We make airframes in small series and sell them through model-flying dealers. Our pilots want a frame for a 5-inch freestyle FPV quadcopter that comes with its HD camera and video unit fitted.

1. Volume: 1,500 kits a year. Making cost about 40 euros, without camera and video unit.
2. It must roll and pitch alike. Propellers are 127 mm across, and must clear each other and the body by at least 4 mm.
3. Without propellers it must fit a bag pocket 220 mm square and 50 mm high.
4. Frame, camera and video unit together: 180 g at most.
5. Motors give up to 15 N each and fix with four M3 screws on a 16 mm circle. A caught or grabbed craft puts 100 N on a motor mounting, from any side, and this must do no damage.
6. Battery and action camera, 0.4 kg together, ride on top.
7. The customer's flight electronics fix with M3 screws on a 30.5 or 20 mm square, and stand up to 18 mm high.
8. The video unit is 30 mm square and 12 mm high, with M2 threads in its base on 25.5 and 20 mm squares. It takes 9 V and 9 W through a plugged lead from the customer's flight controller.
9. The camera is 20 mm wide and weighs 16 g, with two M2 threads in each side, 16 mm apart. Pilots set it by hand anywhere from 35 to 45 degrees upward, and it must stay there.
10. A broken arm must be changed at the field with ordinary hex keys, without opening the top or disturbing the electronics.
11. Dealers have little shelf space, so keep the number of different spares low.
12. It flies outdoors and shakes hard. No screw may work loose.

## Design

**Where the motors go**

Equal roll and pitch call for motors on a square. A stretched layout would give the camera more room, but makes the two axes differ. The square's size lies between the propellers and the bag. A 220 mm diagonal would leave a 127 mm propeller only 1.5 mm from the camera cage, seen from above. A 270 mm diagonal would make the frame about 228 mm across. I take 230 mm. The motors then stand 162.6 mm apart, neighbouring propellers clear by 162.6 − 127 = 35.6 mm, and the cage and its screw heads clear by about 5 mm. The nose of the lowest plate comes within 2.3 mm in plan, but lies 6 mm below the arms' tops and so well under the propellers.

**Four loose arms, one part number**

A one-piece X plate is stiff and simple, but one broken arm scraps it, and changing it means stripping the craft. So I use separate arms, clamped between a bottom and a middle plate. Arms with two screws of their own would need eight screws. Letting each pair share one on the centre line brings that to six.

The front pair meet in a half lap, and so do the rear pair. Each root ends in a fork round the shared centre screw. The fork's slot runs along the arm, so with the arm's own screw out and the centre screw slackened, the arm slides straight out. All four arms are the same piece, two of them turned over, so a dealer stocks one spare.

Each lap is cut 3.025 mm deep in 6 mm sheet. Two laps together are then 5.95 mm thick and leave the clamping to the full-thickness roots. In sheet 0.2 mm over size they would come to 2 × 6.2 − 6.05 = 6.35 mm and hold the plates off, so the cut must be set to half the measured thickness plus 0.025 mm.

**What the arm carries**

The motor sits 84.5 mm from the arm screw, and the shank is 10 × 6 mm. Putting that whole lever on the shank, thrust gives 15 × 84.5 / (10 × 6² / 6) = 21 MPa. The 100 N grab gives 141 MPa upward. Sideways it gives 100 × 84.5 / (6 × 10² / 6) = 85 MPa in the shank, and loads the fork, 14.8 mm behind the screw, with about 570 N. The root therefore swells behind the fork's outer jaw. I estimate 95 MPa there, still to be tested. A slanting grab bends the shank both ways at once, at worst √(141² + 85²) = 165 MPa at its corners.

Two upright braces stand between the plates, one a side, from the front arm's shoulder to the rear arm's. They back the arms against a push from the tip, and their tabs line up the two plates.

**The sheet: sized for one, listed in another**

I size the sections for carbon-epoxy with twill faces on a 0/90 core, T700 in the arms, which bears about 600 MPa. The parts list calls for phenolic laminate. It is routed with the same cuts, so a set in it proves the fits and the arm change.

Such a set is not to be flown. Phenolic laminate breaks at roughly 100 MPa. At about 7 GPa, an arm would bend 15 × 84.5³ / (3 × 7,000 × 180) = 2.4 mm under full thrust, against some 0.3 mm at 50 GPa. Flying frames need the list changed to carbon-epoxy at the same thicknesses.

**Flat pieces and a router**

A moulded body would save screws, but 1,500 kits and 40 euros don't pay for moulds. Every made piece is therefore flat and routed: arms 6 mm, body plates 2.5 mm, cage plates 3 mm, braces and cage key 2 mm. A round cutter leaves round inside corners, so each square slot corner gets a 1.2 mm relief hole. Plates and arms have 0.3 mm chamfers round their outlines; the small pieces are tumbled. The arm's holes, lap and outline are all cut from one side.

**Room for the electronics**

Fifteen M3 press nuts in the middle plate give threads for the stack, the arm screws, the centre screws and the standoffs. Standoffs of 20 mm on these nuts leave 20 mm between nut and top plate for the 18 mm stack.

The video unit sits behind the stack, screwed from below. Its holes are countersunk because the rear arms slide past under them.

The top plate carries the battery. In flight the payload can't pull harder than all four motors together, 60 N. Over the 50.8 mm between front and rear standoffs, with the moment taken at the weakest section through a cross slot, that is (60 × 50.8 / 4) / (17.4 × 2.5² / 6) = 42 MPa. The waist between the plate's lobes leaves a place for the strap.

**Holding and tilting the camera**

A bent bracket would need another process, and probably another supplier. Two identical upright plates, 20 mm apart, come off the same router. Each has a foot and a tab in closed slots of the bottom and top plates. Slots need play, so a flat key joins the two plates low down, and a screw from below draws it toward the bottom plate. This pulls the cage onto its seats with an estimated 100 N in carbon-epoxy, to be tested; phenolic laminate, about a seventh as stiff, gives only some 15 N. A cross standoff ties the ears.

The camera swings on its upper screws while the lower ones run in arcs of 16 mm radius. The lower slot stops it at 28 degrees; the cross standoff stops the lens rim at 53.

The camera's weight needs little torque: even at the lens rim, 26 mm from the pivot, 0.016 × 9.81 × 0.026 = 0.004 N·m. The four clamped screws should hold about 0.3 N·m, an estimate to be tested. A 5 N push on the rim makes 0.13 N·m.

**Bought hardware and leads**

Standoffs, the 30 mm front post, nuts and screws are stock. Every screw has a locking patch. M3 screws take a 2 mm key, M2 screws a 1.3 mm key.

The 1.8 mm coaxial lead runs forward over the middle plate into the camera's back, with slack for the tilt. The six-wire supply lead ends in a plug that waits in the stack bay for the flight controller. Two slots in the tail take ties for antenna leads.

**Building it, and changing an arm**

Press the nuts and mount the video unit on the middle plate. Stand the front post and braces on the bottom plate, lower the middle plate over the braces, and start the centre screws. Slide in the arms, each followed by its screw, then tighten. The standoffs follow, then the cage, built aside with its camera, then the top plate, and last the key's screw.

At the field, one screw comes out and one is slackened. A front arm passes the front post by 0.5 mm.

**Check against the brief**

1. Volume: suits routing without tooling. Cost: not costed; flat sheet, a single arm and cage plate design, and stock hardware serve it, but sheet, routing, hardware and assembly must be priced against the 40 euros before release.
2. Equal X: met. Propeller clearance: met against 4 mm, about 5 mm to the body at the cage and 35.6 mm between propellers.
3. Size: met with battery and action camera off, 200 × 196 × 44 mm in a pocket of 220 × 220 × 50 mm.
4. Mass: 160 g by estimate, within the 180 g limit; to be weighed.
5. Motor pattern: met, four 3.2 mm holes on a 16 mm circle. Thrust: 21 MPa in the arm; root joint to be tested. Grab of 100 N: missed in the listed phenolic laminate, at up to 165 MPa; in carbon-epoxy, to be tested.
6. Payload: 42 MPa in the top plate with the payload centred between the four main standoffs; to be tested with the strap.
7. Stack: met, both patterns and 20 mm of height for 18 mm; the camera lead lies over one of the 30.5 mm nuts and must be laid aside first.
8. Video unit: met, both patterns and a plugged supply lead. At 9 W / 9 V = 1 A the JST-SH plug is at its full rating, so its heating must be checked.
9. Tilt: met, 28 to 53 degrees for the 35 to 45 asked. Holding: to be tested.
10. Arm change: met, with a 2 mm hex key for the frame's two screws; fingers hold the standoff above by its knurl, so that its thread stays in step with the nut's.
11. Spares: kept to seven routed designs, seven kinds of screw, two standoffs and one nut, with one arm for four places and one cage plate for both sides.
12. Loosening: locking patches fitted; to be tested.

Weak spots: the lens rim stands 4 to 6 mm ahead of the cage, so a head-on crash can reach it. The cage plates must come forward by more than 6 mm; that still leaves 81.3 − 13 − 63.5 = 4.8 mm to the propellers. Pilots who want less than 28 degrees of tilt can't have it. The craft rests on its lower screw heads, which will wear, and their key sockets with them; the bottom plate still needs feet deeper than the 1.65 mm heads.

design.py (build123d, millimetres) builds the pieces and their assembly, and ends with product, the parts list, where each made piece names the folder of its shop programs. Its other words: bodies: what moves as one, the first standing still; joins: how the copies of a body hold; joints: a tree, each at 0 in the pose drawn; holds_by: the pair that keeps a setting, or hand, or load; stops: copies that meet at the end of a range; cables: drawn only; order: each copy with the way it comes from, and how far; show: about six seconds of the product at work; carries: the load of its use; yearly: how many are made in a year; spec: the ratings, loads, sizes and flows of such a product; tools: tool points with their payload.

FILE: design.py
"""Carbon frame of a 5-inch FPV quadcopter, equal X, with HD camera and video unit. The nose points to -y."""

from math import atan2, cos, degrees, hypot, radians, sin

from build123d import *


# Materials
# 15 N of thrust puts 21 MPa in an arm, and a hand's 100 N on its pad 140 MPa; the carbon sheet bears about 600.
CARBON = "carbon-epoxy, 3K twill faces on a 0/90 core, T700 in the arms"  # what the frame is sized for; the outer core plies run along each arm
LAMINATE = "phenolic laminate"

# Ratings
PAYLOAD_KG, THRUST = 0.4, 15  # battery and action camera; newtons of one motor at full throttle

# Sheets, holes and fits
PLATE_T, ARM_T, CAGE_T, STRIP_T = 2.5, 6, 3, 2
EDGE = 0.3  # chamfer round the outlines
PLAY = 0.1  # a side, at tabs
SHEET_OVER = 0.2  # a sheet may be so much thicker than its name
ROOT_PLAY = 0.05  # a side, at the arms' laps and shoulders, which are pushed home within the play of their screws
TIP_R = 0.4  # lead-in at the corners of tabs
RELIEF_D, RELIEF_IN = 1.2, 0.25  # drilled in square inside corners
M3, M3_CORE, M3_CLEAR = 3, 2.5, 3.2
M2, M2_CLEAR = 2, 2.2
SINK_D = 6.4  # takes a DIN 7991 M3 head flush
VIDEO_SINK_D = 4.4  # takes an M2 head flush, out of the rear arms' way
LEAD_IN_D = M3_CLEAR + 2 * EDGE  # where a screw is entered blind

# Bought fasteners
BUTTON_M3 = (M3, 5.7, 1.65, 2)  # ISO 7380: thread, head, head height, key
BUTTON_M2 = (M2, 3.5, 1.2, 1.3)
SUNK_M3 = (M3, 6, 1.7, 2)  # DIN 7991, likewise
SUNK_M2 = (M2, 4, 1.2, 1.3)
TOP_SCREW_L, SHORT_SCREW_L, CAMERA_SCREW_L = 8, 8, 5
ARM_SCREW_L, CENTRE_SCREW_L, KEY_SCREW_L, VIDEO_SCREW_L = 18, 12, 6, 6
SEAT_D, SEAT_DEPTH = 6.2, 0.5  # under the centre screws' heads, so that their tips end flush in their nuts
NUT_D, NUT_H = 5.56, 1.5  # broaching nut KFS2-M3
NUT_SHANK_L, NUT_HOLE = 1.5, 4.25
NUT_SHANK_D = 4.3  # its knurl is 4.68 across and cuts its own way into the hole; drawn plain

# Bought standoffs, M3, with a diamond knurl
STANDOFF_D, STANDOFF_L, STANDOFF_EDGE = 5, 20, 0.3
KNURL_TEETH, KNURL_PITCH, KNURL_DEPTH = 16, 2, 0.1  # round it, along it, deep
THREAD_L, CORE_L = 8.5, 9.5

# Heights over the underside of the bottom plate, which stands on its screw heads
LIFT = BUTTON_M3[2]
ARM_Z = PLATE_T
MIDDLE_Z = ARM_Z + ARM_T
DECK_Z = MIDDLE_Z + PLATE_T
STANDOFF_Z = DECK_Z + NUT_H
TOP_Z = STANDOFF_Z + STANDOFF_L
ROOF_Z = TOP_Z + PLATE_T
POST_L = TOP_Z - PLATE_T

# Plan
WHEELBASE = 230
MOTOR_XY = WHEELBASE / 2 * cos(radians(45))
CLAMP_X, CLAMP_Y = 18, 25.4  # arm screws and main standoffs
CENTRE_Y, POST_Y, TAIL_Y = 23.5, -39, 67
KEY_SCREW_Y = -50
STACK_PATTERNS = (30.5, 20)  # flight stack, M3
VIDEO_PATTERNS, VIDEO_Y = (25.5, 20), 45.5  # video unit, M2
QUADRANTS = [(1, 1), (-1, -1), (-1, 1), (1, -1)]


def square(side, y=0):
    """The four holes of a square pattern on the centre line."""
    return [(i * side / 2, y + j * side / 2) for i, j in QUADRANTS]


def mirrored(half):
    """A whole outline from the corners (x, y, radius) of its +x half."""
    return half + [(-x, y, r) for x, y, r in reversed(half) if x]


CLAMP_HOLES = [(i * CLAMP_X, j * CLAMP_Y) for i, j in QUADRANTS]
CENTRE_HOLES = [(0, -CENTRE_Y), (0, CENTRE_Y)]
STACK_HOLES = [hole for side in STACK_PATTERNS for hole in square(side)]
VIDEO_HOLES = [hole for side in VIDEO_PATTERNS for hole in square(side, VIDEO_Y)]
STANDOFF_HOLES = CLAMP_HOLES + [(0, TAIL_Y)]  # each stands on a press nut
NUT_HOLES = STANDOFF_HOLES + CENTRE_HOLES + STACK_HOLES
TOP_HOLES = STANDOFF_HOLES + [(0, POST_Y)]
BOTTOM_HOLES = CLAMP_HOLES + STACK_HOLES + [(0, POST_Y), (0, KEY_SCREW_Y)]

# Side brace: x along the body, y up from the bottom plate
BRACE_X, BRACE_END = 19, 18.5
BRACE_TAB, BRACE_NOTCH_R = 5, 1.3
BRACE_H = ARM_T - PLAY  # lower than the arms, so that the plates clamp those
BRACE_FOOT, BRACE_FOOT_Y = 4, 6
BRACE_OUTLINE = mirrored([
    (BRACE_FOOT_Y - BRACE_FOOT / 2, 0, 0), (BRACE_FOOT_Y - BRACE_FOOT / 2, -PLATE_T, TIP_R),
    (BRACE_FOOT_Y + BRACE_FOOT / 2, -PLATE_T, TIP_R), (BRACE_FOOT_Y + BRACE_FOOT / 2, 0, 0),
    (BRACE_END - ROOT_PLAY, 0, TIP_R), (BRACE_END - ROOT_PLAY, BRACE_H, TIP_R),
    (BRACE_TAB / 2, BRACE_H, 0), (BRACE_TAB / 2, ARM_T + PLATE_T, TIP_R)])

# Arm: x along it from its screw. With that screw out and the centre screw slackened, it slides out along x.
ARM_L = hypot(MOTOR_XY - CLAMP_X, MOTOR_XY - CLAMP_Y)
ARM_ANGLE = degrees(atan2(MOTOR_XY - CLAMP_Y, MOTOR_XY - CLAMP_X))
SHANK_W, FLARE_X, FLARE_R = 10, 27, 500
MOTOR_CIRCLE, MOTOR_RELIEF = 16, 7.5  # 16 x 16 motor pattern, M3
MOTOR_HOLES = [(ARM_L + x, y) for x, y in square(MOTOR_CIRCLE * cos(radians(45)))]
PAD_SLOT_X, PAD_SLOT_L, PAD_SLOT_W = 10.8, 6.4, 3
PAD = [(-11.6, SHANK_W / 2, 4), (-7.5, 11.6, 4.2), (0, 8.6, 5), (7.3, 11.4, 4.4), (11.6, 6.3, 7)]  # from the motor's centre
POINT_X, POINT_R = 27.6, 1.8
LAP_DEPTH = (ARM_T + ROOT_PLAY) / 2  # two laps are thinner than the sheet, so that the plates clamp the full roots
ROOT_OUTER, ROOT_INNER = 30.5, 13  # the root's edges, from the middle of the body
JAW_Y, JAW_FOOT_X, JAW_TOP_X = 33.5, 11, 7.5  # the root swells behind the fork's outer jaw, which takes 95 MPa from 100 N across the pad
JAW_PASS = 0.5  # between that jaw and the front post, as a front arm slides out
NOSE_X, NOSE_HEEL_X = 3, 7  # V nose of the lap, from the centre line


def on_arm(x, y, r=0):
    """A corner in the body's plan, in the coordinates of the arm at +x, +y."""
    p = Vector(x - CLAMP_X, y - CLAMP_Y).rotate(Axis.Z, -ARM_ANGLE)
    return p.X, p.Y, r


def fork_edge(x, side):
    """In the body's plan, y at x on an edge of the fork's slot, which runs along the arm past the centre screw."""
    return CENTRE_Y + (x * sin(radians(ARM_ANGLE)) + side * M3_CLEAR / 2) / cos(radians(ARM_ANGLE))


FORK_RISE = fork_edge(1, 0) - fork_edge(0, 0)
PRONG_X = (fork_edge(0, -1) - ROOT_INNER) / FORK_RISE
NOSE_Y = fork_edge(-NOSE_X, -1)
NOSE_RISE = (ROOT_OUTER - NOSE_Y) / (NOSE_HEEL_X - NOSE_X)
JAW_X = NOSE_X + (fork_edge(-NOSE_X, 1) - NOSE_Y) / (NOSE_RISE + FORK_RISE)
JAW_BACK = -POST_Y - (STANDOFF_D / 2 + JAW_PASS) / cos(radians(ARM_ANGLE))  # the jaw's back runs along the arm, and crosses the centre line here
JAW_BACK_X = NOSE_X + (JAW_BACK - NOSE_X * FORK_RISE - NOSE_Y) / (NOSE_RISE + FORK_RISE)
FORK_X, FORK_Y, _ = on_arm(0, CENTRE_Y)
FORK_R = M3_CLEAR / 2 - 0.1
ARM_OUTLINE = [
    on_arm(20.3, BRACE_END, 0.5), (FLARE_X, -SHANK_W / 2, FLARE_R),
    *[(ARM_L + x, -y, r) for x, y, r in PAD], (ARM_L + POINT_X, 0, POINT_R), *[(ARM_L + x, y, r) for x, y, r in reversed(PAD)],
    (FLARE_X, SHANK_W / 2, FLARE_R), on_arm(14, ROOT_OUTER, 4), on_arm(JAW_FOOT_X, ROOT_OUTER, 3), on_arm(JAW_TOP_X, JAW_Y, 3),
    on_arm((JAW_Y - JAW_BACK) / FORK_RISE, JAW_Y, 3), on_arm(-JAW_BACK_X, JAW_BACK - JAW_BACK_X * FORK_RISE, 1),
    on_arm(-JAW_X, fork_edge(-JAW_X, 1), 0.8),  # forked root
    (FORK_X + M3_CLEAR / 2, FORK_Y + M3_CLEAR / 2, FORK_R), (FORK_X + M3_CLEAR / 2, FORK_Y - M3_CLEAR / 2, FORK_R),
    on_arm(-PRONG_X, ROOT_INNER, 0.8), on_arm(10, ROOT_INNER, 1), on_arm(16.3, BRACE_END, 1.5)]
LAP_SHOULDER = [on_arm(NOSE_X + 2 * ROOT_PLAY + x, NOSE_Y + y) for x, y in ((8, -8 * FORK_RISE), (0, 0), (6, 6 * NOSE_RISE))]
LAP = LAP_SHOULDER + [on_arm(-12, NOSE_Y + 6 * NOSE_RISE), on_arm(-12, NOSE_Y - 8 * FORK_RISE)]

# Camera cage: x along the body, y up from the underside of the bottom plate.
# Each plate has a foot and a tab in closed slots, and stands on the bottom plate's bridge between its foot and its toe.
# A screw draws the key down, and the key's ends pull the plates onto these bridges with about 100 N, whatever the sheets' thickness.
CAGE_GAP = 20  # for 20 mm cameras
CAGE_X, CAGE_FACE = CAGE_GAP / 2 + CAGE_T / 2, CAGE_GAP / 2 + CAGE_T
CAGE_TAB_Y, CAGE_TAB_L = -39, 11
EAR_BACK, FOOT_BACK, FOOT_FRONT, TOE_BACK = -50, -51, -61.5, -65.1
CROSS_Y, CROSS_Z = -58.3, 38.4
KEY_Y, KEY_TAB = -56.5, 6
KEY_L, KEY_SHOULDER = 11, CAGE_GAP / 2 - PLAY  # short of the plates, so that these clamp the camera
KEY_DRAW = 0.2  # the key is drawn unloaded, so far over the bottom plate; its screw springs it down
KEY_Z = PLATE_T + KEY_DRAW
KEY_TAIL_X, KEY_TAIL_Y = 3, KEY_SCREW_Y + 4.5  # round its press nut, behind the camera
PIVOT_Y, PIVOT_Z = -52.5, 22.4
CAMERA_PITCH = 16  # between the M2 screws of a side
TILT, TILT_LOW, TILT_HIGH = 38, 28, 53
ARC_W, ARC_SWAP = 2.3, 59  # each slot is struck from a screw position in the other, at ARC_SWAP from upright
ARC_ENDS = (64, ARC_SWAP)  # lower slot, upper slot; the upper one ends at the pivot, and seats its screw there
WINDOW_R, WINDOW_END_RS = 13, (3.5, 4.6)  # lower end, upper end
ARC_CENTRES = [(PIVOT_Y, PIVOT_Z), (PIVOT_Y - CAMERA_PITCH * sin(radians(ARC_SWAP)), PIVOT_Z - CAMERA_PITCH * cos(radians(ARC_SWAP)))]
CAGE_OUTLINE = [
    (FOOT_BACK, 0, TIP_R), (FOOT_BACK, 11, 10), (-45.5, 18, 10), (-37, 22.5, 10), (-31.5, 30, 4), (-31.5, TOP_Z, TIP_R),
    (CAGE_TAB_Y + CAGE_TAB_L / 2, TOP_Z, 0), (CAGE_TAB_Y + CAGE_TAB_L / 2, ROOF_Z, TIP_R),
    (CAGE_TAB_Y - CAGE_TAB_L / 2, ROOF_Z, TIP_R), (CAGE_TAB_Y - CAGE_TAB_L / 2, TOP_Z, 0),
    (EAR_BACK, TOP_Z, 0), (EAR_BACK, ROOF_Z, 1), (-56.5, 42, 3.5), (-61.9, 42, 3.5), (-61.9, 33.8, 6),
    (-69.2, 27, 18), (-73.2, 14, 25), (-72.3, 2.8, 4), (-66.5, 0, 3),
    (TOE_BACK, 0, TIP_R), (TOE_BACK, PLATE_T, 0), (FOOT_FRONT, PLATE_T, 0), (FOOT_FRONT, 0, TIP_R)]
KEY_OUTLINE = mirrored([
    (KEY_SHOULDER, -KEY_L / 2, TIP_R), (KEY_SHOULDER, -KEY_TAB / 2, 0), (CAGE_FACE, -KEY_TAB / 2, TIP_R),
    (CAGE_FACE, KEY_TAB / 2, TIP_R), (KEY_SHOULDER, KEY_TAB / 2, 0), (KEY_SHOULDER, KEY_L / 2, TIP_R), (KEY_TAIL_X, KEY_TAIL_Y - KEY_Y, 3)])
KEY_NUT = (0, KEY_SCREW_Y - KEY_Y)
SLOT_INNER, SLOT_OUTER = CAGE_GAP / 2 - PLAY, CAGE_FACE + SHEET_OVER + PLAY  # the inner walls locate the cage; a thick sheet grows outward


def cage_notch(mouth, end):
    """The corners of a slot for a cage plate, open at a plate's front edge."""
    return [(SLOT_INNER, mouth, TIP_R), (SLOT_INNER, end + PLAY, 0), (SLOT_OUTER, end + PLAY, 0), (SLOT_OUTER, mouth, TIP_R)]


def tab_slot(x, y, w, h):
    """The corners of a slot for a tab of w by h."""
    return [(x + i * (w / 2 + PLAY), y + j * (h / 2 + PLAY), 0) for i, j in ((-1, -1), (1, -1), (1, 1), (-1, 1))]


def cage_slots(y, length):
    """The closed slots for a tab of both cage plates."""
    return [tab_slot(i * (SLOT_INNER + SLOT_OUTER) / 2, y, CAGE_T + SHEET_OVER, length) for i in (1, -1)]


# Body plates
TOP_FRONT, MIDDLE_FRONT, BOTTOM_FRONT = -53.3, -33.8, -68.2
TOP_NOSE_X, TOP_WAIST_X, BOTTOM_NOSE_X, LOWER_WAIST_X = 15.7, 18.7, 17.6, 22.5
LOBE_R = 6.8
TAIL = [(17, 36.3, 14), (15.2, 62.7, 5), (0, 73.6, 6)]
LOWER_WAIST = [(LOWER_WAIST_X, -19, 12), (LOWER_WAIST_X, 19, 12)]
TOP_OUTLINE = mirrored([
    *cage_notch(TOP_FRONT, EAR_BACK), (TOP_NOSE_X, TOP_FRONT, 1.8), (TOP_NOSE_X, -38.3, 16), (27, -25.8, LOBE_R),
    (TOP_WAIST_X, -15.3, 14), (TOP_WAIST_X, 15.3, 14), (27, 25.4, LOBE_R), *TAIL])
MIDDLE_OUTLINE = mirrored([
    (8.5, MIDDLE_FRONT, 4), (12.3, -31.3, 4), (28, -32.8, LOBE_R), *LOWER_WAIST, (26, 26.5, LOBE_R), *TAIL])
BOTTOM_OUTLINE = mirrored([
    *cage_notch(BOTTOM_FRONT, TOE_BACK), (BOTTOM_NOSE_X, BOTTOM_FRONT, 3.7), (BOTTOM_NOSE_X, -35, 6), (26, -26.5, LOBE_R), *LOWER_WAIST,
    (28, 32.8, LOBE_R), (JAW_FOOT_X, ROOT_OUTER, 2), (JAW_TOP_X, JAW_Y, 3)])  # rear edge
TOP_SLOTS = cage_slots(CAGE_TAB_Y, CAGE_TAB_L)
FOOT_SLOTS = cage_slots((FOOT_FRONT + FOOT_BACK) / 2, FOOT_BACK - FOOT_FRONT)
MIDDLE_SLOTS = [tab_slot(i * BRACE_X, 0, STRIP_T, BRACE_TAB) for i in (1, -1)]
BOTTOM_SLOTS = [tab_slot(i * BRACE_X, j * BRACE_FOOT_Y, STRIP_T, BRACE_FOOT) for i, j in QUADRANTS]
CAGE_SLOTS = [tab_slot(KEY_Y, KEY_Z + STRIP_T / 2 + PLAY, KEY_TAB, STRIP_T)]  # the key bears on the floor of its slot, and the play lies over it
CROSS_SLOT_L, CROSS_SLOT_W, CROSS_SLOT_YS = 20, 3, (-9.5, -3.5, 36.7, 42.7)
V_SLOT = [(10.3, 4.1, 1), (13.7, 4.6, 1), (2, 26.6, 0.9), (2, 15.7, 2)]
STACK_WINDOW = [(2.5, 0, 3), (8.3, -5.8, 3), (12.3, -3.8, 3), (12.3, 3.8, 3), (8.3, 5.8, 3)]  # four round the stack's centre
VIDEO_VENT_D = 12
TIE_X, TIE_Y, TIE_L, TIE_W = 6, 62.8, 4, 2  # for 2.5 mm cable ties round the buyer's antenna leads and their holder
NOSE_SLOT = [(2.7, -47.5, 1.4), (5.7, -47.5, 1.4), (5.7, -40.3, 3), (11.9, -36.7, 1.4), (10.4, -34.1, 1.4), (2.7, -38.6, 6)]

# Camera, about its upper screws, looking along -y
CAMERA_H, CAMERA_FRONT, CAMERA_R, CAMERA_EDGE = 21, 6, 2, 0.5
CAMERA_BACK, CAMERA_BEVEL = 9, (7, 6.5)
LENS_DROP, LENS_FRONT = 9, 16.5
BARREL_D, BEZEL_D, BEZEL_W, BEZEL_L, BEZEL_R, RING_D, RING_H = 18.5, 23, 19.6, 4.5, 5, 19.4, 0.5
LIP_W, LIP_GAP = 11, 0.4  # the filter's lips, over and under the ring
GRIP_GROOVES, GRIP_SPAN, GRIP_D = 18, 96, 0.4  # fine ribs on the bezel's upper and lower rim: count, degrees, groove
GLASS_D, GLASS_T, EYE_D, PUPIL_D = 15.4, 2, 8, 4
M2_DEPTH = 3
COAX_D, COAX_BOOT_D, COAX_BOOT_L = 1.8, 3, 1
LEAD_X, LEAD_DROP = -5, 2  # the lead's place in the camera's back

# Video unit; its bay also takes one of 33.5 square. Its vents and sockets are drawn as blind recesses
VIDEO_W, VIDEO_H, VIDEO_R, VIDEO_EDGE = 30, 12, 3, 0.6
VIDEO_BAND, VIDEO_STEP, VIDEO_BOSS_D, VIDEO_CUP_D, VIDEO_CUP_H = 9, 1.2, 4.2, 2.6, 2
LID_CUPS = [(11, 12), (8.6, 9.2), (6.4, 12)]  # one of each at a corner
LID_GROOVES = [(11.5, 7.2, 7, 1.6, 3), (13.5, 9.4, 3, 1.4, 4.6), (13, 12.9, 4, 4.2, 4.2)]  # x, y, length, width, depth; likewise
SEAM_Z, SEAM = 1.2, 0.25  # between the case and its base
RIB_Z, RIB_PITCH, RIB_GAP = 7.5, 2.2, 0.6
VENTS, VENT_PITCH, VENT_W, VENT_H, VENT_Z, VENT_DEPTH = 15, 1.6, 0.9, 3.8, 3.7, 0.8
USB_W, USB_H, USB_DEPTH, USB_TONGUE, USB_Z = 8.4, 2.6, 6, (6.6, 0.7), 8.4  # USB-C
USB_RIM, USB_RIM_DEPTH = 0.5, 0.4
COAX_X, COAX_Z, COAX_PLUG = 1, 3.5, (5, 3, 2.4)  # the coaxial lead's angled plug (long, high, deep), drawn as part of the unit
AERIAL_PITCH, AERIAL_D, AERIAL_WELL_D, AERIAL_DEPTH = 12, 2, 3, 1.5  # U.FL
PLUG_W, PLUG_L, PLUG_H, PLUG_KEY, PLUG_GRIP = 7, 5, 2.8, 0.5, 0.06  # JST-SH, 6 poles
SOCKET_X, SOCKET_Z = -7.5, 3
SUPPLY_D = 2.4  # six wires in a bundle
PLUG_X, PLUG_Y = -14, 0  # where the supply lead waits for the flight controller


def outline(corners):
    """A face from corners (x, y, radius)."""
    with BuildSketch() as sketch:
        with BuildLine():
            Polyline(*[corner[:2] for corner in corners], close=True)
        make_face()
        for x, y, radius in corners:
            if radius:
                fillet(sketch.vertices().sort_by_distance((x, y, 0))[0], radius)
    face = sketch.face()
    return face if face.normal_at().Z > 0 else -face


def both_sides(corners):
    """The faces of a cut-out and of its twin across the centre line."""
    return [outline(corners), outline([(-x, y, r) for x, y, r in reversed(corners)])]


def reliefs(*outlines):
    """The centres of the relief holes, one in each square inside corner."""
    centres = []
    for corners in outlines:
        for before, corner, after in zip(corners[-1:] + corners, corners, corners[1:] + corners[:1]):
            if not corner[2]:
                p = Vector(corner[:2])
                p += ((Vector(before[:2]) - p).normalized() + (Vector(after[:2]) - p).normalized()) * RELIEF_IN
                centres.append((p.X, p.Y))
    return centres


def blank(corners, thickness):
    """A routed plate with its edges broken on both faces."""
    with BuildPart() as plate:
        extrude(outline(corners), thickness)
        levels = plate.edges().group_by(Axis.Z)
        chamfer(levels[0] + levels[-1], EDGE)
    return plate.part


def cross_slots():
    with BuildSketch() as sketch:
        with Locations(*[(0, y) for y in CROSS_SLOT_YS]):
            SlotOverall(CROSS_SLOT_L, CROSS_SLOT_W)
    return sketch.faces().sort_by(Axis.Y)


def stack_windows():
    return [outline(STACK_WINDOW).rotate(Axis.Z, angle) for angle in (0, 90, 180, 270)]


def pad_slot():
    with BuildSketch() as sketch:
        with Locations((ARM_L + PAD_SLOT_X, 0)):
            SlotOverall(PAD_SLOT_L, PAD_SLOT_W)
    return sketch.face()


def tie_slots():
    with BuildSketch() as sketch:
        with Locations((TIE_X, TIE_Y), (-TIE_X, TIE_Y)):
            SlotOverall(TIE_L, TIE_W)
    return sketch.faces().sort_by(Axis.X)


def tilt_slots():
    with BuildSketch() as sketch:
        for centre, down, end in zip(ARC_CENTRES, (270, 90), ARC_ENDS):
            with BuildLine(mode=Mode.PRIVATE) as way:
                CenterArc(centre, CAMERA_PITCH, down - end, end - TILT_LOW)
            SlotArc(way.edge(), ARC_W)
    return sketch.faces().sort_by(Axis.Y)


def cage_window():
    with BuildSketch() as sketch:
        for centre, mode in zip(ARC_CENTRES, (Mode.ADD, Mode.INTERSECT)):
            with Locations(centre):
                Circle(WINDOW_R, mode=mode)
        for tip, radius in zip((0, -1), WINDOW_END_RS):
            fillet(sketch.vertices().sort_by(Axis.Y)[tip], radius)
    return sketch.face()


def make_arm():
    with BuildPart() as arm:
        add(blank(ARM_OUTLINE, ARM_T))
        extrude(Pos(0, 0, ARM_T) * outline(LAP), -LAP_DEPTH, mode=Mode.SUBTRACT)
        extrude(pad_slot(), ARM_T, mode=Mode.SUBTRACT)
        with Locations(Plane.XY.offset(ARM_T), Plane.XY.rotated((180, 0, 0))):
            CounterSinkHole(M3_CLEAR / 2, LEAD_IN_D / 2, ARM_T, counter_sink_angle=90)
        with Locations((ARM_L, 0)):
            Hole(MOTOR_RELIEF / 2)
        with Locations(*MOTOR_HOLES):
            Hole(M3_CLEAR / 2)
    return arm.part


def make_bottom_plate():
    with BuildPart() as plate:
        add(blank(BOTTOM_OUTLINE, PLATE_T))
        for face in both_sides(NOSE_SLOT) + [outline(slot) for slot in BOTTOM_SLOTS + FOOT_SLOTS]:
            extrude(face, PLATE_T, mode=Mode.SUBTRACT)
        with Locations(*reliefs(BOTTOM_OUTLINE, *BOTTOM_SLOTS, *FOOT_SLOTS)):
            Hole(RELIEF_D / 2)
        with Locations(*[Plane((x, y, 0), z_dir=(0, 0, -1)) for x, y in BOTTOM_HOLES]):
            CounterSinkHole(M3_CLEAR / 2, LEAD_IN_D / 2, PLATE_T, counter_sink_angle=90)
        with Locations(*[Plane((x, y, 0), z_dir=(0, 0, -1)) for x, y in CENTRE_HOLES]):
            CounterBoreHole(M3_CLEAR / 2, SEAT_D / 2, SEAT_DEPTH, PLATE_T)
    return plate.part


def make_middle_plate():
    with BuildPart() as plate:
        add(blank(MIDDLE_OUTLINE, PLATE_T))
        for face in [*stack_windows(), *tie_slots(), *[outline(slot) for slot in MIDDLE_SLOTS]]:
            extrude(face, PLATE_T, mode=Mode.SUBTRACT)
        with Locations(*reliefs(*MIDDLE_SLOTS)):
            Hole(RELIEF_D / 2)
        with Locations(*NUT_HOLES):
            Hole(NUT_HOLE / 2)
        with Locations(*[Plane((x, y, 0), z_dir=(0, 0, -1)) for x, y in VIDEO_HOLES]):
            CounterSinkHole(M2_CLEAR / 2, VIDEO_SINK_D / 2, PLATE_T, counter_sink_angle=90)
        with Locations((0, VIDEO_Y)):
            Hole(VIDEO_VENT_D / 2)
    return plate.part


def make_top_plate():
    with BuildPart() as plate:
        add(blank(TOP_OUTLINE, PLATE_T))
        for face in [*cross_slots(), *both_sides(V_SLOT), *[outline(slot) for slot in TOP_SLOTS]]:
            extrude(face, PLATE_T, mode=Mode.SUBTRACT)
        with Locations(*reliefs(TOP_OUTLINE, *TOP_SLOTS)):
            Hole(RELIEF_D / 2)
        with Locations(*[(x, y, PLATE_T) for x, y in TOP_HOLES]):
            CounterSinkHole(M3_CLEAR / 2, SINK_D / 2, counter_sink_angle=90)
    return plate.part


def make_cage_plate():
    with BuildPart() as plate:
        add(blank(CAGE_OUTLINE, CAGE_T))
        for face in [cage_window(), *tilt_slots(), *[outline(slot) for slot in CAGE_SLOTS]]:
            extrude(face, CAGE_T, mode=Mode.SUBTRACT)
        with Locations(*reliefs(CAGE_OUTLINE, *CAGE_SLOTS)):
            Hole(RELIEF_D / 2)
        with Locations((CROSS_Y, CROSS_Z)):
            Hole(M3_CLEAR / 2)
    return plate.part


def make_cage_key():
    with BuildPart() as key:
        extrude(outline(KEY_OUTLINE), STRIP_T)
        with Locations(*reliefs(KEY_OUTLINE)):
            Hole(RELIEF_D / 2)
        with Locations(KEY_NUT):
            Hole(NUT_HOLE / 2)
    return key.part


def make_side_brace():
    with BuildPart() as brace:
        extrude(outline(BRACE_OUTLINE), STRIP_T)
        Hole(BRACE_NOTCH_R)
        with Locations(*reliefs(BRACE_OUTLINE)):
            Hole(RELIEF_D / 2)
    return brace.part


def pillar(length):
    """A knurled standoff, tapped M3 from both ends. Teeth and gaps change places from one row of the knurl to the next."""
    knurled, radius = length - 2 * STANDOFF_EDGE, STANDOFF_D / 2
    rows = 2 * round(knurled / KNURL_PITCH)
    with BuildPart() as post:
        for row in range(rows + 1):
            with BuildSketch(Plane.XY.offset(STANDOFF_EDGE + row * knurled / rows)):
                Polygon(*[Vector(radius - (k + row) % 2 * KNURL_DEPTH, 0).rotate(Axis.Z, k * 180 / KNURL_TEETH) for k in range(2 * KNURL_TEETH)], align=None)
        loft(ruled=True)
        Cylinder(radius - STANDOFF_EDGE, length, align=(Align.CENTER, Align.CENTER, Align.MIN))
        with Locations(Plane.XY.offset(length), Plane.XY.rotated((180, 0, 0))):
            Hole(M3_CORE / 2, CORE_L)
            CounterSinkHole(M3 / 2, M3_CLEAR / 2, THREAD_L, counter_sink_angle=90)
    return post.part


def make_standoff():
    return pillar(STANDOFF_L)


def make_front_post():
    return pillar(POST_L)


def make_press_nut():
    with BuildPart() as nut:
        Cylinder(NUT_D / 2, NUT_H, align=(Align.CENTER, Align.CENTER, Align.MIN))
        Cylinder(NUT_SHANK_D / 2, NUT_SHANK_L, align=(Align.CENTER, Align.CENTER, Align.MAX))
        rims = nut.edges().filter_by(GeomType.CIRCLE).sort_by(Axis.Z)
        chamfer([rims[0], rims[-1]], 0.2)
        with Locations((0, 0, NUT_H)):
            CounterSinkHole(M3 / 2, M3 / 2 + 0.2, counter_sink_angle=90)
    return nut.part


def make_button_screw(size, length):
    d, head_d, head_h, key = size
    rim, crown, tip = 0.15 * head_h, 0.62 * key, 0.12 * d
    with BuildPart() as screw:
        with BuildSketch(Plane.XZ):
            with BuildLine():
                Polyline((crown, head_h), (0, head_h), (0, -length), (d / 2 - tip, -length), (d / 2, tip - length), (d / 2, 0), (head_d / 2, 0), (head_d / 2, rim))
                RadiusArc((head_d / 2, rim), (crown, head_h), -head_d / 2)
            make_face()
        revolve(axis=Axis.Z)
        with BuildSketch(Plane.XY.offset(head_h)):
            RegularPolygon(key / 2, 6, major_radius=False)
        extrude(amount=-0.65 * head_h, mode=Mode.SUBTRACT)
    return screw.part


def make_sunk_screw(size, length):
    d, head_d, head_h, key = size
    rim, tip = head_h - (head_d - d) / 2, 0.1 * d
    with BuildPart() as screw:
        with BuildSketch(Plane.XZ):
            Polygon((0, 0), (0, -length), (d / 2 - tip, -length), (d / 2, tip - length), (d / 2, -head_h), (head_d / 2, -rim), (head_d / 2, 0), align=None)
        revolve(axis=Axis.Z)
        with BuildSketch():
            RegularPolygon(key / 2, 6, major_radius=False)
        extrude(amount=-0.7 * head_h, mode=Mode.SUBTRACT)
    return screw.part


def lens_plane(ahead):
    """Square to the camera's optical axis, so far ahead of its screws."""
    return Plane((0, -ahead, -LENS_DROP), x_dir=(1, 0, 0), z_dir=(0, -1, 0))


def make_camera():
    top, bottom = (CAMERA_H - CAMERA_PITCH) / 2, -(CAMERA_H + CAMERA_PITCH) / 2
    run, rise = CAMERA_BEVEL
    side = [(-CAMERA_FRONT, bottom), (CAMERA_BACK - run, bottom), (CAMERA_BACK, bottom + rise), (CAMERA_BACK, top), (-CAMERA_FRONT, top)]
    with BuildPart() as camera:
        extrude(Plane.YZ * outline([(*corner, CAMERA_R) for corner in side]), CAGE_GAP / 2, both=True)
        chamfer(camera.edges().group_by(Axis.X)[0] + camera.edges().group_by(Axis.X)[-1], CAMERA_EDGE)
        with BuildSketch(lens_plane(CAMERA_FRONT)):
            Circle(BARREL_D / 2)
        extrude(amount=LENS_FRONT - CAMERA_FRONT - RING_H)
        with BuildSketch(lens_plane(LENS_FRONT - RING_H)) as bezel:
            Circle(BEZEL_D / 2)
            Rectangle(BEZEL_W, 2 * BEZEL_D, mode=Mode.INTERSECT)
            fillet([v for v in bezel.vertices() if abs(v.Y) > 1], BEZEL_R)
        extrude(amount=-BEZEL_L)
        with BuildSketch(lens_plane(LENS_FRONT - RING_H)):
            Circle(BEZEL_D / 2)
            Rectangle(LIP_W, 2 * BEZEL_D, mode=Mode.INTERSECT)
            Circle(RING_D / 2 + LIP_GAP, mode=Mode.SUBTRACT)
            Circle(RING_D / 2)
        extrude(amount=RING_H)
        with BuildSketch(lens_plane(LENS_FRONT - 2 * RING_H)):
            for middle in (90, 270):
                with PolarLocations(BEZEL_D / 2, GRIP_GROOVES, middle - GRIP_SPAN / 2, GRIP_SPAN, endpoint=True):
                    Circle(GRIP_D / 2)
        extrude(amount=-BEZEL_L, mode=Mode.SUBTRACT)
        with Locations(lens_plane(LENS_FRONT)):
            Hole(GLASS_D / 2, GLASS_T)
        with Locations(*[Plane((i * CAGE_GAP / 2, 0, z), z_dir=(i, 0, 0)) for i in (1, -1) for z in (0, -CAMERA_PITCH)]):
            Hole(M2 / 2, M2_DEPTH)
        with BuildSketch(Plane((LEAD_X, CAMERA_BACK, -LEAD_DROP), z_dir=(0, 1, 0))):  # the lead's boot
            Circle(COAX_BOOT_D / 2)
        extrude(amount=COAX_BOOT_L)
    return camera.part


def make_lens():
    """The lens cell: a funnel that steps down to the domed front element."""
    eye, pupil = GLASS_T / 2, GLASS_T / 4
    with BuildPart() as lens:
        with BuildSketch(Plane.XZ):
            with BuildLine():
                Polyline((0, eye), (0, 0), (GLASS_D / 2, 0), (GLASS_D / 2, GLASS_T - RING_H / 2), (EYE_D / 2, eye), (EYE_D / 2, pupil), (PUPIL_D / 2, pupil))
                TangentArc((0, eye), (PUPIL_D / 2, pupil), tangent=(1, 0))
            make_face()
        revolve(axis=Axis.Z)
    return lens.part


def make_video_unit():
    half, top = VIDEO_W / 2, Plane.XY.offset(VIDEO_H)
    holes = [hole for side in VIDEO_PATTERNS for hole in square(side)]
    cups = [(i * x, j * y) for x, y in LID_CUPS for i, j in QUADRANTS]
    front, back = Plane((0, -half, 0), (1, 0, 0), (0, -1, 0)), Plane((0, half, 0), (-1, 0, 0), (0, 1, 0))
    near, far = Plane((half, 0, 0), (0, 1, 0), (1, 0, 0)), Plane((-half, 0, 0), (0, -1, 0), (-1, 0, 0))
    with BuildPart() as unit:
        with BuildSketch():
            RectangleRounded(VIDEO_W, VIDEO_W, VIDEO_R)
        extrude(amount=VIDEO_H - VIDEO_STEP)
        chamfer(unit.edges().group_by(Axis.Z)[0], VIDEO_EDGE)
        with BuildSketch(Plane.XY.offset(SEAM_Z)):
            RectangleRounded(VIDEO_W, VIDEO_W, VIDEO_R)
            offset(amount=-SEAM, mode=Mode.SUBTRACT)
        extrude(amount=SEAM, mode=Mode.SUBTRACT)
        with BuildSketch(top.offset(-VIDEO_STEP)):  # the lid's middle band, bevelled all round
            Rectangle(VIDEO_W, VIDEO_BAND + 2 * VIDEO_STEP)
        extrude(amount=VIDEO_STEP, taper=45)
        for x, y, length, width, depth in LID_GROOVES:
            with BuildSketch(top):
                with GridLocations(2 * x, 2 * y, 2, 2):
                    Rectangle(length, width)
            extrude(amount=-depth, mode=Mode.SUBTRACT)
        with BuildSketch(top):
            with Locations(*cups):
                Circle(VIDEO_BOSS_D / 2)
        extrude(amount=-VIDEO_H / 2)
        with Locations(*[(x, y, VIDEO_H) for x, y in cups]):
            Hole(VIDEO_CUP_D / 2, VIDEO_CUP_H)
        with Locations(*[Plane((x, y, 0), z_dir=(0, 0, -1)) for x, y in holes]):
            Hole(M2 / 2, M2_DEPTH + 1)
        with BuildSketch(near, far):
            with Locations((0, VENT_Z)), GridLocations(VENT_PITCH, 0, VENTS, 1):
                SlotOverall(VENT_H, VENT_W, rotation=90)
        extrude(amount=-VENT_DEPTH, mode=Mode.SUBTRACT)
        with BuildSketch(near):
            with Locations((0, USB_Z)):
                SlotOverall(USB_W + 2 * USB_RIM, USB_H + 2 * USB_RIM)
        extrude(amount=-USB_RIM_DEPTH, mode=Mode.SUBTRACT)
        with BuildSketch(near):
            with Locations((0, USB_Z)):
                SlotOverall(USB_W, USB_H)
                Rectangle(*USB_TONGUE, mode=Mode.SUBTRACT)
        extrude(amount=-USB_DEPTH, mode=Mode.SUBTRACT)
        with BuildSketch(front):
            with Locations((0, RIB_Z)), GridLocations(0, RIB_PITCH, 1, 2):
                Rectangle(VIDEO_W - 2 * VIDEO_R, RIB_GAP)
        extrude(amount=-RIB_GAP, mode=Mode.SUBTRACT)
        with BuildSketch(front):
            with Locations((COAX_X, COAX_Z)):
                RectangleRounded(*COAX_PLUG[:2], VIDEO_EDGE)
        extrude(amount=COAX_PLUG[2])
        with BuildSketch(front):  # supply socket
            with Locations((SOCKET_X, SOCKET_Z)):
                add(plug_section(PLUG_GRIP))
        extrude(amount=-PLUG_L / 2, mode=Mode.SUBTRACT)
        with BuildSketch(back):  # two antenna sockets
            with Locations((0, USB_Z)), GridLocations(AERIAL_PITCH, 0, 2, 1):
                Circle(AERIAL_WELL_D / 2)
                Circle(AERIAL_D / 2, mode=Mode.SUBTRACT)
        extrude(amount=-AERIAL_DEPTH, mode=Mode.SUBTRACT)
    return unit.part


def plug_section(less=0):
    """Two cut corners key the plug in its socket."""
    with BuildSketch() as sketch:
        Rectangle(PLUG_W - less, PLUG_H)
        chamfer(sketch.vertices().group_by(Axis.Y)[-1], PLUG_KEY)
    return sketch.face()


def make_plug():
    with BuildPart() as plug:
        extrude(Plane.XZ * plug_section(), PLUG_L / 2, both=True)
    return plug.part


def at(x, y, z):
    """A place in the body, with z from the underside of the bottom plate."""
    return Pos(x, y, LIFT + z)


def spot(place, *point):
    return list((place * Pos(*point)).position)

UPRIGHT = Location(Plane.YZ)  # a piece's z across the body
UNDER = Rot(180, 0, 0)
ARM_PLACE = Pos(CLAMP_X, CLAMP_Y, -ARM_T / 2) * Rot(0, 0, ARM_ANGLE)
ARM_TURNS = [Rot(0, 0, 0), Rot(0, 0, 180), Rot(0, 180, 0), Rot(180, 0, 0)]  # the last two lie lap down
CAMERA_PLACE = at(0, PIVOT_Y, PIVOT_Z) * Rot(-TILT, 0, 0)
VIDEO_FRONT = VIDEO_Y - VIDEO_W / 2

if __name__ == "__main__":
    arm, brace, cage, standoff, nut = make_arm(), make_side_brace(), make_cage_plate(), make_standoff(), make_press_nut()
    arm_screw, centre_screw, short_screw = (make_button_screw(BUTTON_M3, length) for length in (ARM_SCREW_L, CENTRE_SCREW_L, SHORT_SCREW_L))
    top_screw, video_screw = make_sunk_screw(SUNK_M3, TOP_SCREW_L), make_sunk_screw(SUNK_M2, VIDEO_SCREW_L)
    camera_screw, plug = make_button_screw(BUTTON_M2, CAMERA_SCREW_L), make_plug()
    assembly = Compound(children=[
        at(0, 0, 0) * make_bottom_plate(),  # Bottom plate-1
        *[at(i * BRACE_X - STRIP_T / 2, 0, ARM_Z) * UPRIGHT * brace for i in (1, -1)],  # Side brace
        *[at(0, 0, ARM_Z + ARM_T / 2) * turn * ARM_PLACE * arm for turn in ARM_TURNS],  # Arm
        at(0, 0, MIDDLE_Z) * make_middle_plate(),  # Middle plate-1
        *[at(x, y, DECK_Z) * nut for x, y in NUT_HOLES],  # Press nut
        *[at(x, y, 0) * UNDER * arm_screw for x, y in CLAMP_HOLES],  # Arm screw
        *[at(x, y, SEAT_DEPTH) * UNDER * centre_screw for x, y in CENTRE_HOLES],  # Centre screw
        *[at(x, y, STANDOFF_Z) * standoff for x, y in STANDOFF_HOLES],  # Standoff
        at(-CAGE_GAP / 2, CROSS_Y, CROSS_Z) * UPRIGHT * standoff,  # Standoff-6
        at(0, POST_Y, PLATE_T) * make_front_post(),  # Front post-1
        *[at(i * CAGE_FACE, CROSS_Y, CROSS_Z) * Rot(0, i * 90, 0) * short_screw for i in (1, -1)],  # Short screw
        at(0, POST_Y, 0) * UNDER * short_screw,  # Short screw-3
        at(0, TAIL_Y, MIDDLE_Z) * UNDER * short_screw,  # Short screw-4
        *[at(i * CAGE_X - CAGE_T / 2, 0, 0) * UPRIGHT * cage for i in (1, -1)],  # Cage plate
        at(0, KEY_Y, KEY_Z) * make_cage_key(),  # Cage key-1
        at(0, KEY_SCREW_Y, KEY_Z + STRIP_T) * nut,  # Press nut-16
        at(0, KEY_SCREW_Y, 0) * UNDER * make_button_screw(BUTTON_M3, KEY_SCREW_L),  # Key screw-1
        CAMERA_PLACE * make_camera(),  # Camera-1
        CAMERA_PLACE * Location(lens_plane(LENS_FRONT - GLASS_T)) * make_lens(),  # Lens-1
        *[CAMERA_PLACE * Pos(i * CAGE_FACE, 0, z) * Rot(0, i * 90, 0) * camera_screw for i in (1, -1) for z in (0, -CAMERA_PITCH)],  # Camera screw
        at(0, VIDEO_Y, DECK_Z) * make_video_unit(),  # Video unit-1
        *[at(x, y, MIDDLE_Z) * UNDER * video_screw for x, y in square(VIDEO_PATTERNS[0], VIDEO_Y)],  # Video screw
        at(SOCKET_X, VIDEO_FRONT, DECK_Z + SOCKET_Z) * plug,  # Supply plug-1
        at(PLUG_X, PLUG_Y, DECK_Z + PLUG_H / 2) * plug,  # Supply plug-2
        at(0, 0, TOP_Z) * make_top_plate(),  # Top plate-1
        *[at(x, y, ROOF_Z) * top_screw for x, y in TOP_HOLES],  # Top screw
    ])


def copies(name, *numbers):
    return [f"{name}-{n}" for n in numbers]


def thread(male, d, start, end):
    return {"male": male, "d": d, "pitch": {M3: 0.5, M2: 0.4}[d], "from": list(start), "to": list(end)}


def over_deck(x, y, height, way):
    """A point on a lead's way over the middle plate."""
    return ["frame", spot(at(x, y, DECK_Z), 0, 0, height), list(way)]


def routed(folder):
    return {"folder": folder, "material": LAMINATE, "finish": "#242429 plastic"}


def locked_screw(kind, d, length, head=0, material="steel", finish="blackened steel"):
    """The motors shake the whole frame, so every screw is bought with a locking patch."""
    screw = {"bought": f"{kind} M{d}x{length} with nylon thread-locking patch", "material": material, "finish": finish}
    return screw if kind == "ISO7380" else {**screw, "threads": [thread(True, d, (0, 0, -head), (0, 0, -length))]}


def stock_standoff(length, colour, finish):
    return {"bought": f"knurled round aluminium standoff M3 x {length:g}, female-female, outside {STANDOFF_D}, anodised {colour}",
            "material": "aluminium 7075-T6", "finish": f"{finish} anodised aluminium",
            "threads": [thread(False, M3, (0, 0, 0), (0, 0, THREAD_L)), thread(False, M3, (0, 0, length), (0, 0, length - THREAD_L))]}


def arm_steps(n):
    """An arm slides in between the plates, which carry it, until its fork is home on the centre screw; then it gets its own screw."""
    i, j = QUADRANTS[n - 1]
    return [{"put": [f"Arm-{n}"], "from": [i * cos(radians(ARM_ANGLE)), j * sin(radians(ARM_ANGLE)), 0], "travel": 45},
            {"put": [f"Arm screw-{n}"], **BELOW}]


ABOVE, BELOW = {"from": [0, 0, 1], "travel": 45}, {"from": [0, 0, -1], "travel": 25}
NEAR, FAR = {"from": [1, 0, 0], "travel": 30}, {"from": [-1, 0, 0], "travel": 30}
CAMERA_UNIT = "HD FPV camera, 20 mm wide, with lens and coaxial lead"

product = {
    "name": "FPV quadcopter carbon frame, 5 inch, with HD camera and video unit",
    "yearly": 1500,
    "pieces": {
        "Arm": routed("arm"),
        "Bottom plate": routed("bottom_plate"),
        "Middle plate": routed("middle_plate"),
        "Top plate": routed("top_plate"),
        "Cage plate": routed("cage_plate"),
        "Cage key": routed("cage_key"),
        "Side brace": routed("side_brace"),
        "Standoff": stock_standoff(STANDOFF_L, "blue", "#1428c8"),
        "Front post": stock_standoff(POST_L, "black", "#17171a"),
        "Press nut": {"bought": "knurled broaching press nut KFS2-M3", "material": "stainless steel 304", "finish": "stainless steel",
                      "threads": [thread(False, M3, (0, 0, NUT_H), (0, 0, -NUT_SHANK_L))]},
        "Arm screw": locked_screw("ISO7380", M3, ARM_SCREW_L),
        "Centre screw": locked_screw("ISO7380", M3, CENTRE_SCREW_L),
        "Key screw": locked_screw("ISO7380", M3, KEY_SCREW_L),
        "Short screw": locked_screw("ISO7380", M3, SHORT_SCREW_L, material="stainless steel 304", finish="stainless steel"),
        "Top screw": locked_screw("DIN 7991 countersunk socket screw", M3, TOP_SCREW_L, head=SUNK_M3[2]),
        "Camera screw": locked_screw("button head socket screw", M2, CAMERA_SCREW_L),
        "Video screw": locked_screw("DIN 7991 countersunk socket screw", M2, VIDEO_SCREW_L, head=SUNK_M2[2]),
        "Camera": {"bought": CAMERA_UNIT, "material": "aluminium", "finish": "#2a3039 paint", "grams": 15.5,
                   "threads": [thread(False, M2, (i * CAGE_GAP / 2, 0, z), (i * (CAGE_GAP / 2 - M2_DEPTH), 0, z)) for i in (1, -1) for z in (0, -CAMERA_PITCH)]},
        "Lens": {"bought": CAMERA_UNIT, "material": "glass", "finish": "#0d1120 paint", "grams": 0.5},
        "Video unit": {"bought": "HD video transmitter, 7.4 to 26.4 V, 9 W", "material": "aluminium", "finish": "#434346 paint", "grams": 16,
                       "threads": [thread(False, M2, (x, y, 0), (x, y, M2_DEPTH + 1)) for side in VIDEO_PATTERNS for x, y in square(side)]},
        "Supply plug": {"bought": "JST-SH plug, 6 poles, on the video unit's lead", "material": "PA6", "finish": "black plastic", "grams": 0.2},
    },
    "bodies": {"frame": ["Bottom plate-1"], "camera": ["Camera-1", "Lens-1", *copies("Camera screw", 1, 2, 3, 4)]},
    "joins": [*[[nut, "Middle plate-1", "press"] for nut in copies("Press nut", *range(1, len(NUT_HOLES) + 1))],
              ["Press nut-16", "Cage key-1", "press"],
              ["Lens-1", "Camera-1", "glue"],  # the camera is sold with its lens screwed in and bonded
              ["Supply plug-1", "Video unit-1", "press"],  # a friction latch, which two fingers pull out
              ["Supply plug-2", "Middle plate-1", "rests"]],  # it hangs on its lead until the buyer fits a flight controller
    # The camera swings on its upper screws. All four are slackened to set it, and all four clamp it; holds_by names one of them
    "joints": [{"name": "camera tilt", "type": "hinge", "on": "frame", "moves": "camera", "at": spot(CAMERA_PLACE, 0, 0, 0), "axis": [-1, 0, 0],
                "range": [TILT_LOW - TILT, TILT_HIGH - TILT], "holds_by": ["Camera screw-2", "Cage plate-1"]}],
    "stops": [{"joint": "camera tilt", "at": TILT_LOW - TILT, "between": ["Camera screw-2", "Cage plate-1"]},
              {"joint": "camera tilt", "at": TILT_HIGH - TILT, "between": ["Camera-1", "Standoff-6"]}],
    # Supply: one rail, 9 V and about 1 A from the current-limited regulator of the buyer's flight controller, by the six-wire lead
    # (plus, minus, receive, transmit, signal ground, S.Bus) to the video unit.
    # The kit has no battery, motors, drivers, antennas or stop button.
    "cables": [
        {"d": COAX_D, "finish": "#28282b rubber", "through": [
            over_deck(COAX_X + COAX_PLUG[0] / 2, VIDEO_FRONT - COAX_PLUG[2] / 2, COAX_Z, (1, 0, 0)),
            over_deck(11.5, 24.5, 3, (0.5, -0.85, 0)),
            over_deck(14.3, 15, 2.7, (0.15, -1, 0)),
            over_deck(15, 3, 1.3, (0, -1, 0)),
            over_deck(10, -4.5, 1.1, (-0.9, -0.45, 0)),
            over_deck(2, -6.5, 1.1, (-1, -0.2, 0)),
            over_deck(LEAD_X, -14.5, 1.1, (0, -1, 0)),
            over_deck(LEAD_X, -25, 3.6, (0, -1, 0)),
            over_deck(LEAD_X, -36, 1.9, (0, -1, -0.2)),
            ["camera", spot(CAMERA_PLACE, LEAD_X, CAMERA_BACK + COAX_BOOT_L, -LEAD_DROP), [0, -cos(radians(TILT)), sin(radians(TILT))]]]},
        {"d": SUPPLY_D, "finish": "black rubber", "through": [
            over_deck(SOCKET_X, VIDEO_FRONT - PLUG_L / 2, SOCKET_Z, (0, -1, 0)),
            over_deck(-11.5, 13, 3.6, (-0.35, -1, 0)),
            over_deck(PLUG_X, PLUG_Y + PLUG_L / 2, PLUG_H / 2, (0, -1, 0))]}],
    "order": [
        {"group": "deck", "steps": [
            {"put": ["Middle plate-1"]},
            {"put": copies("Press nut", *range(1, len(NUT_HOLES) + 1)), **ABOVE},
            {"put": ["Video unit-1"], **ABOVE},
            {"put": copies("Video screw", 1, 2, 3, 4), **BELOW}]},
        {"group": "key", "steps": [{"put": ["Cage key-1"]}, {"put": ["Press nut-16"], **ABOVE}]},
        {"group": "cage", "steps": [
            {"put": ["Cage plate-2"]},
            {"put": ["@key"], **NEAR},
            {"put": ["Standoff-6"], **NEAR},
            {"put": ["Short screw-2"], **FAR},
            {"put": ["Camera-1", "Lens-1"], **NEAR},
            {"put": copies("Camera screw", 3, 4), **FAR},
            {"put": ["Cage plate-1"], **NEAR},
            {"put": ["Short screw-1", *copies("Camera screw", 1, 2)], **NEAR}]},
        {"put": ["Bottom plate-1"]},
        {"put": ["Front post-1"], **ABOVE},
        {"put": ["Short screw-3"], **BELOW},
        {"put": copies("Side brace", 1, 2), **ABOVE},
        {"put": ["@deck"], **ABOVE},  # onto the braces' tabs
        {"put": copies("Centre screw", 1, 2), **BELOW},  # left a turn slack until all four arms are in
        *[step for n in (1, 2, 3, 4) for step in arm_steps(n)],
        {"put": ["Short screw-4"], **BELOW},
        {"put": copies("Standoff", 1, 2, 3, 4, 5), **ABOVE},
        {"put": ["@cage"], **ABOVE},
        {"put": ["Supply plug-1"], "path": [[0, -4, 0], [0, 0, 30]]},
        {"put": ["Supply plug-2"], **ABOVE},
        {"put": ["Top plate-1"], **ABOVE},
        {"put": copies("Top screw", 1, 2, 3, 4, 5, 6), **ABOVE},
        {"put": ["Key screw-1"], **BELOW}],
    "show": [{"move": {"camera tilt": TILT_LOW - TILT}, "seconds": 1.5}, {"move": {"camera tilt": TILT_HIGH - TILT}, "seconds": 3}, {"move": {"camera tilt": 0}, "seconds": 1.5}],
    "tools": [{"on": "Top plate-1", "at": [0, 0, LIFT + ROOF_Z], "payload_kg": PAYLOAD_KG}],
    "carries": [{"on": ["Top plate-1"], "newtons": PAYLOAD_KG * 9.81}],
    "spec": {
        "grams": 160,  # an estimate: a bare frame of 127 g, and 33 g of camera and video unit
        "size": [200, 196, 44], "volts": 9, "watts": 9,  # the video unit's supply; its power is an estimate
        "loads": [{"on": f"Arm-{n}", "newtons": THRUST, "way": [0, 0, 1], "at": [i * MOTOR_XY, j * MOTOR_XY, LIFT + MIDDLE_Z]} for n, (i, j) in enumerate(QUADRANTS, 1)],
        "mates": [["Middle plate-1", f"holes {side}"] for side in (*STACK_PATTERNS, VIDEO_PATTERNS[0])] + [["Arm-1", f"PCD {MOTOR_CIRCLE}"]]},
}
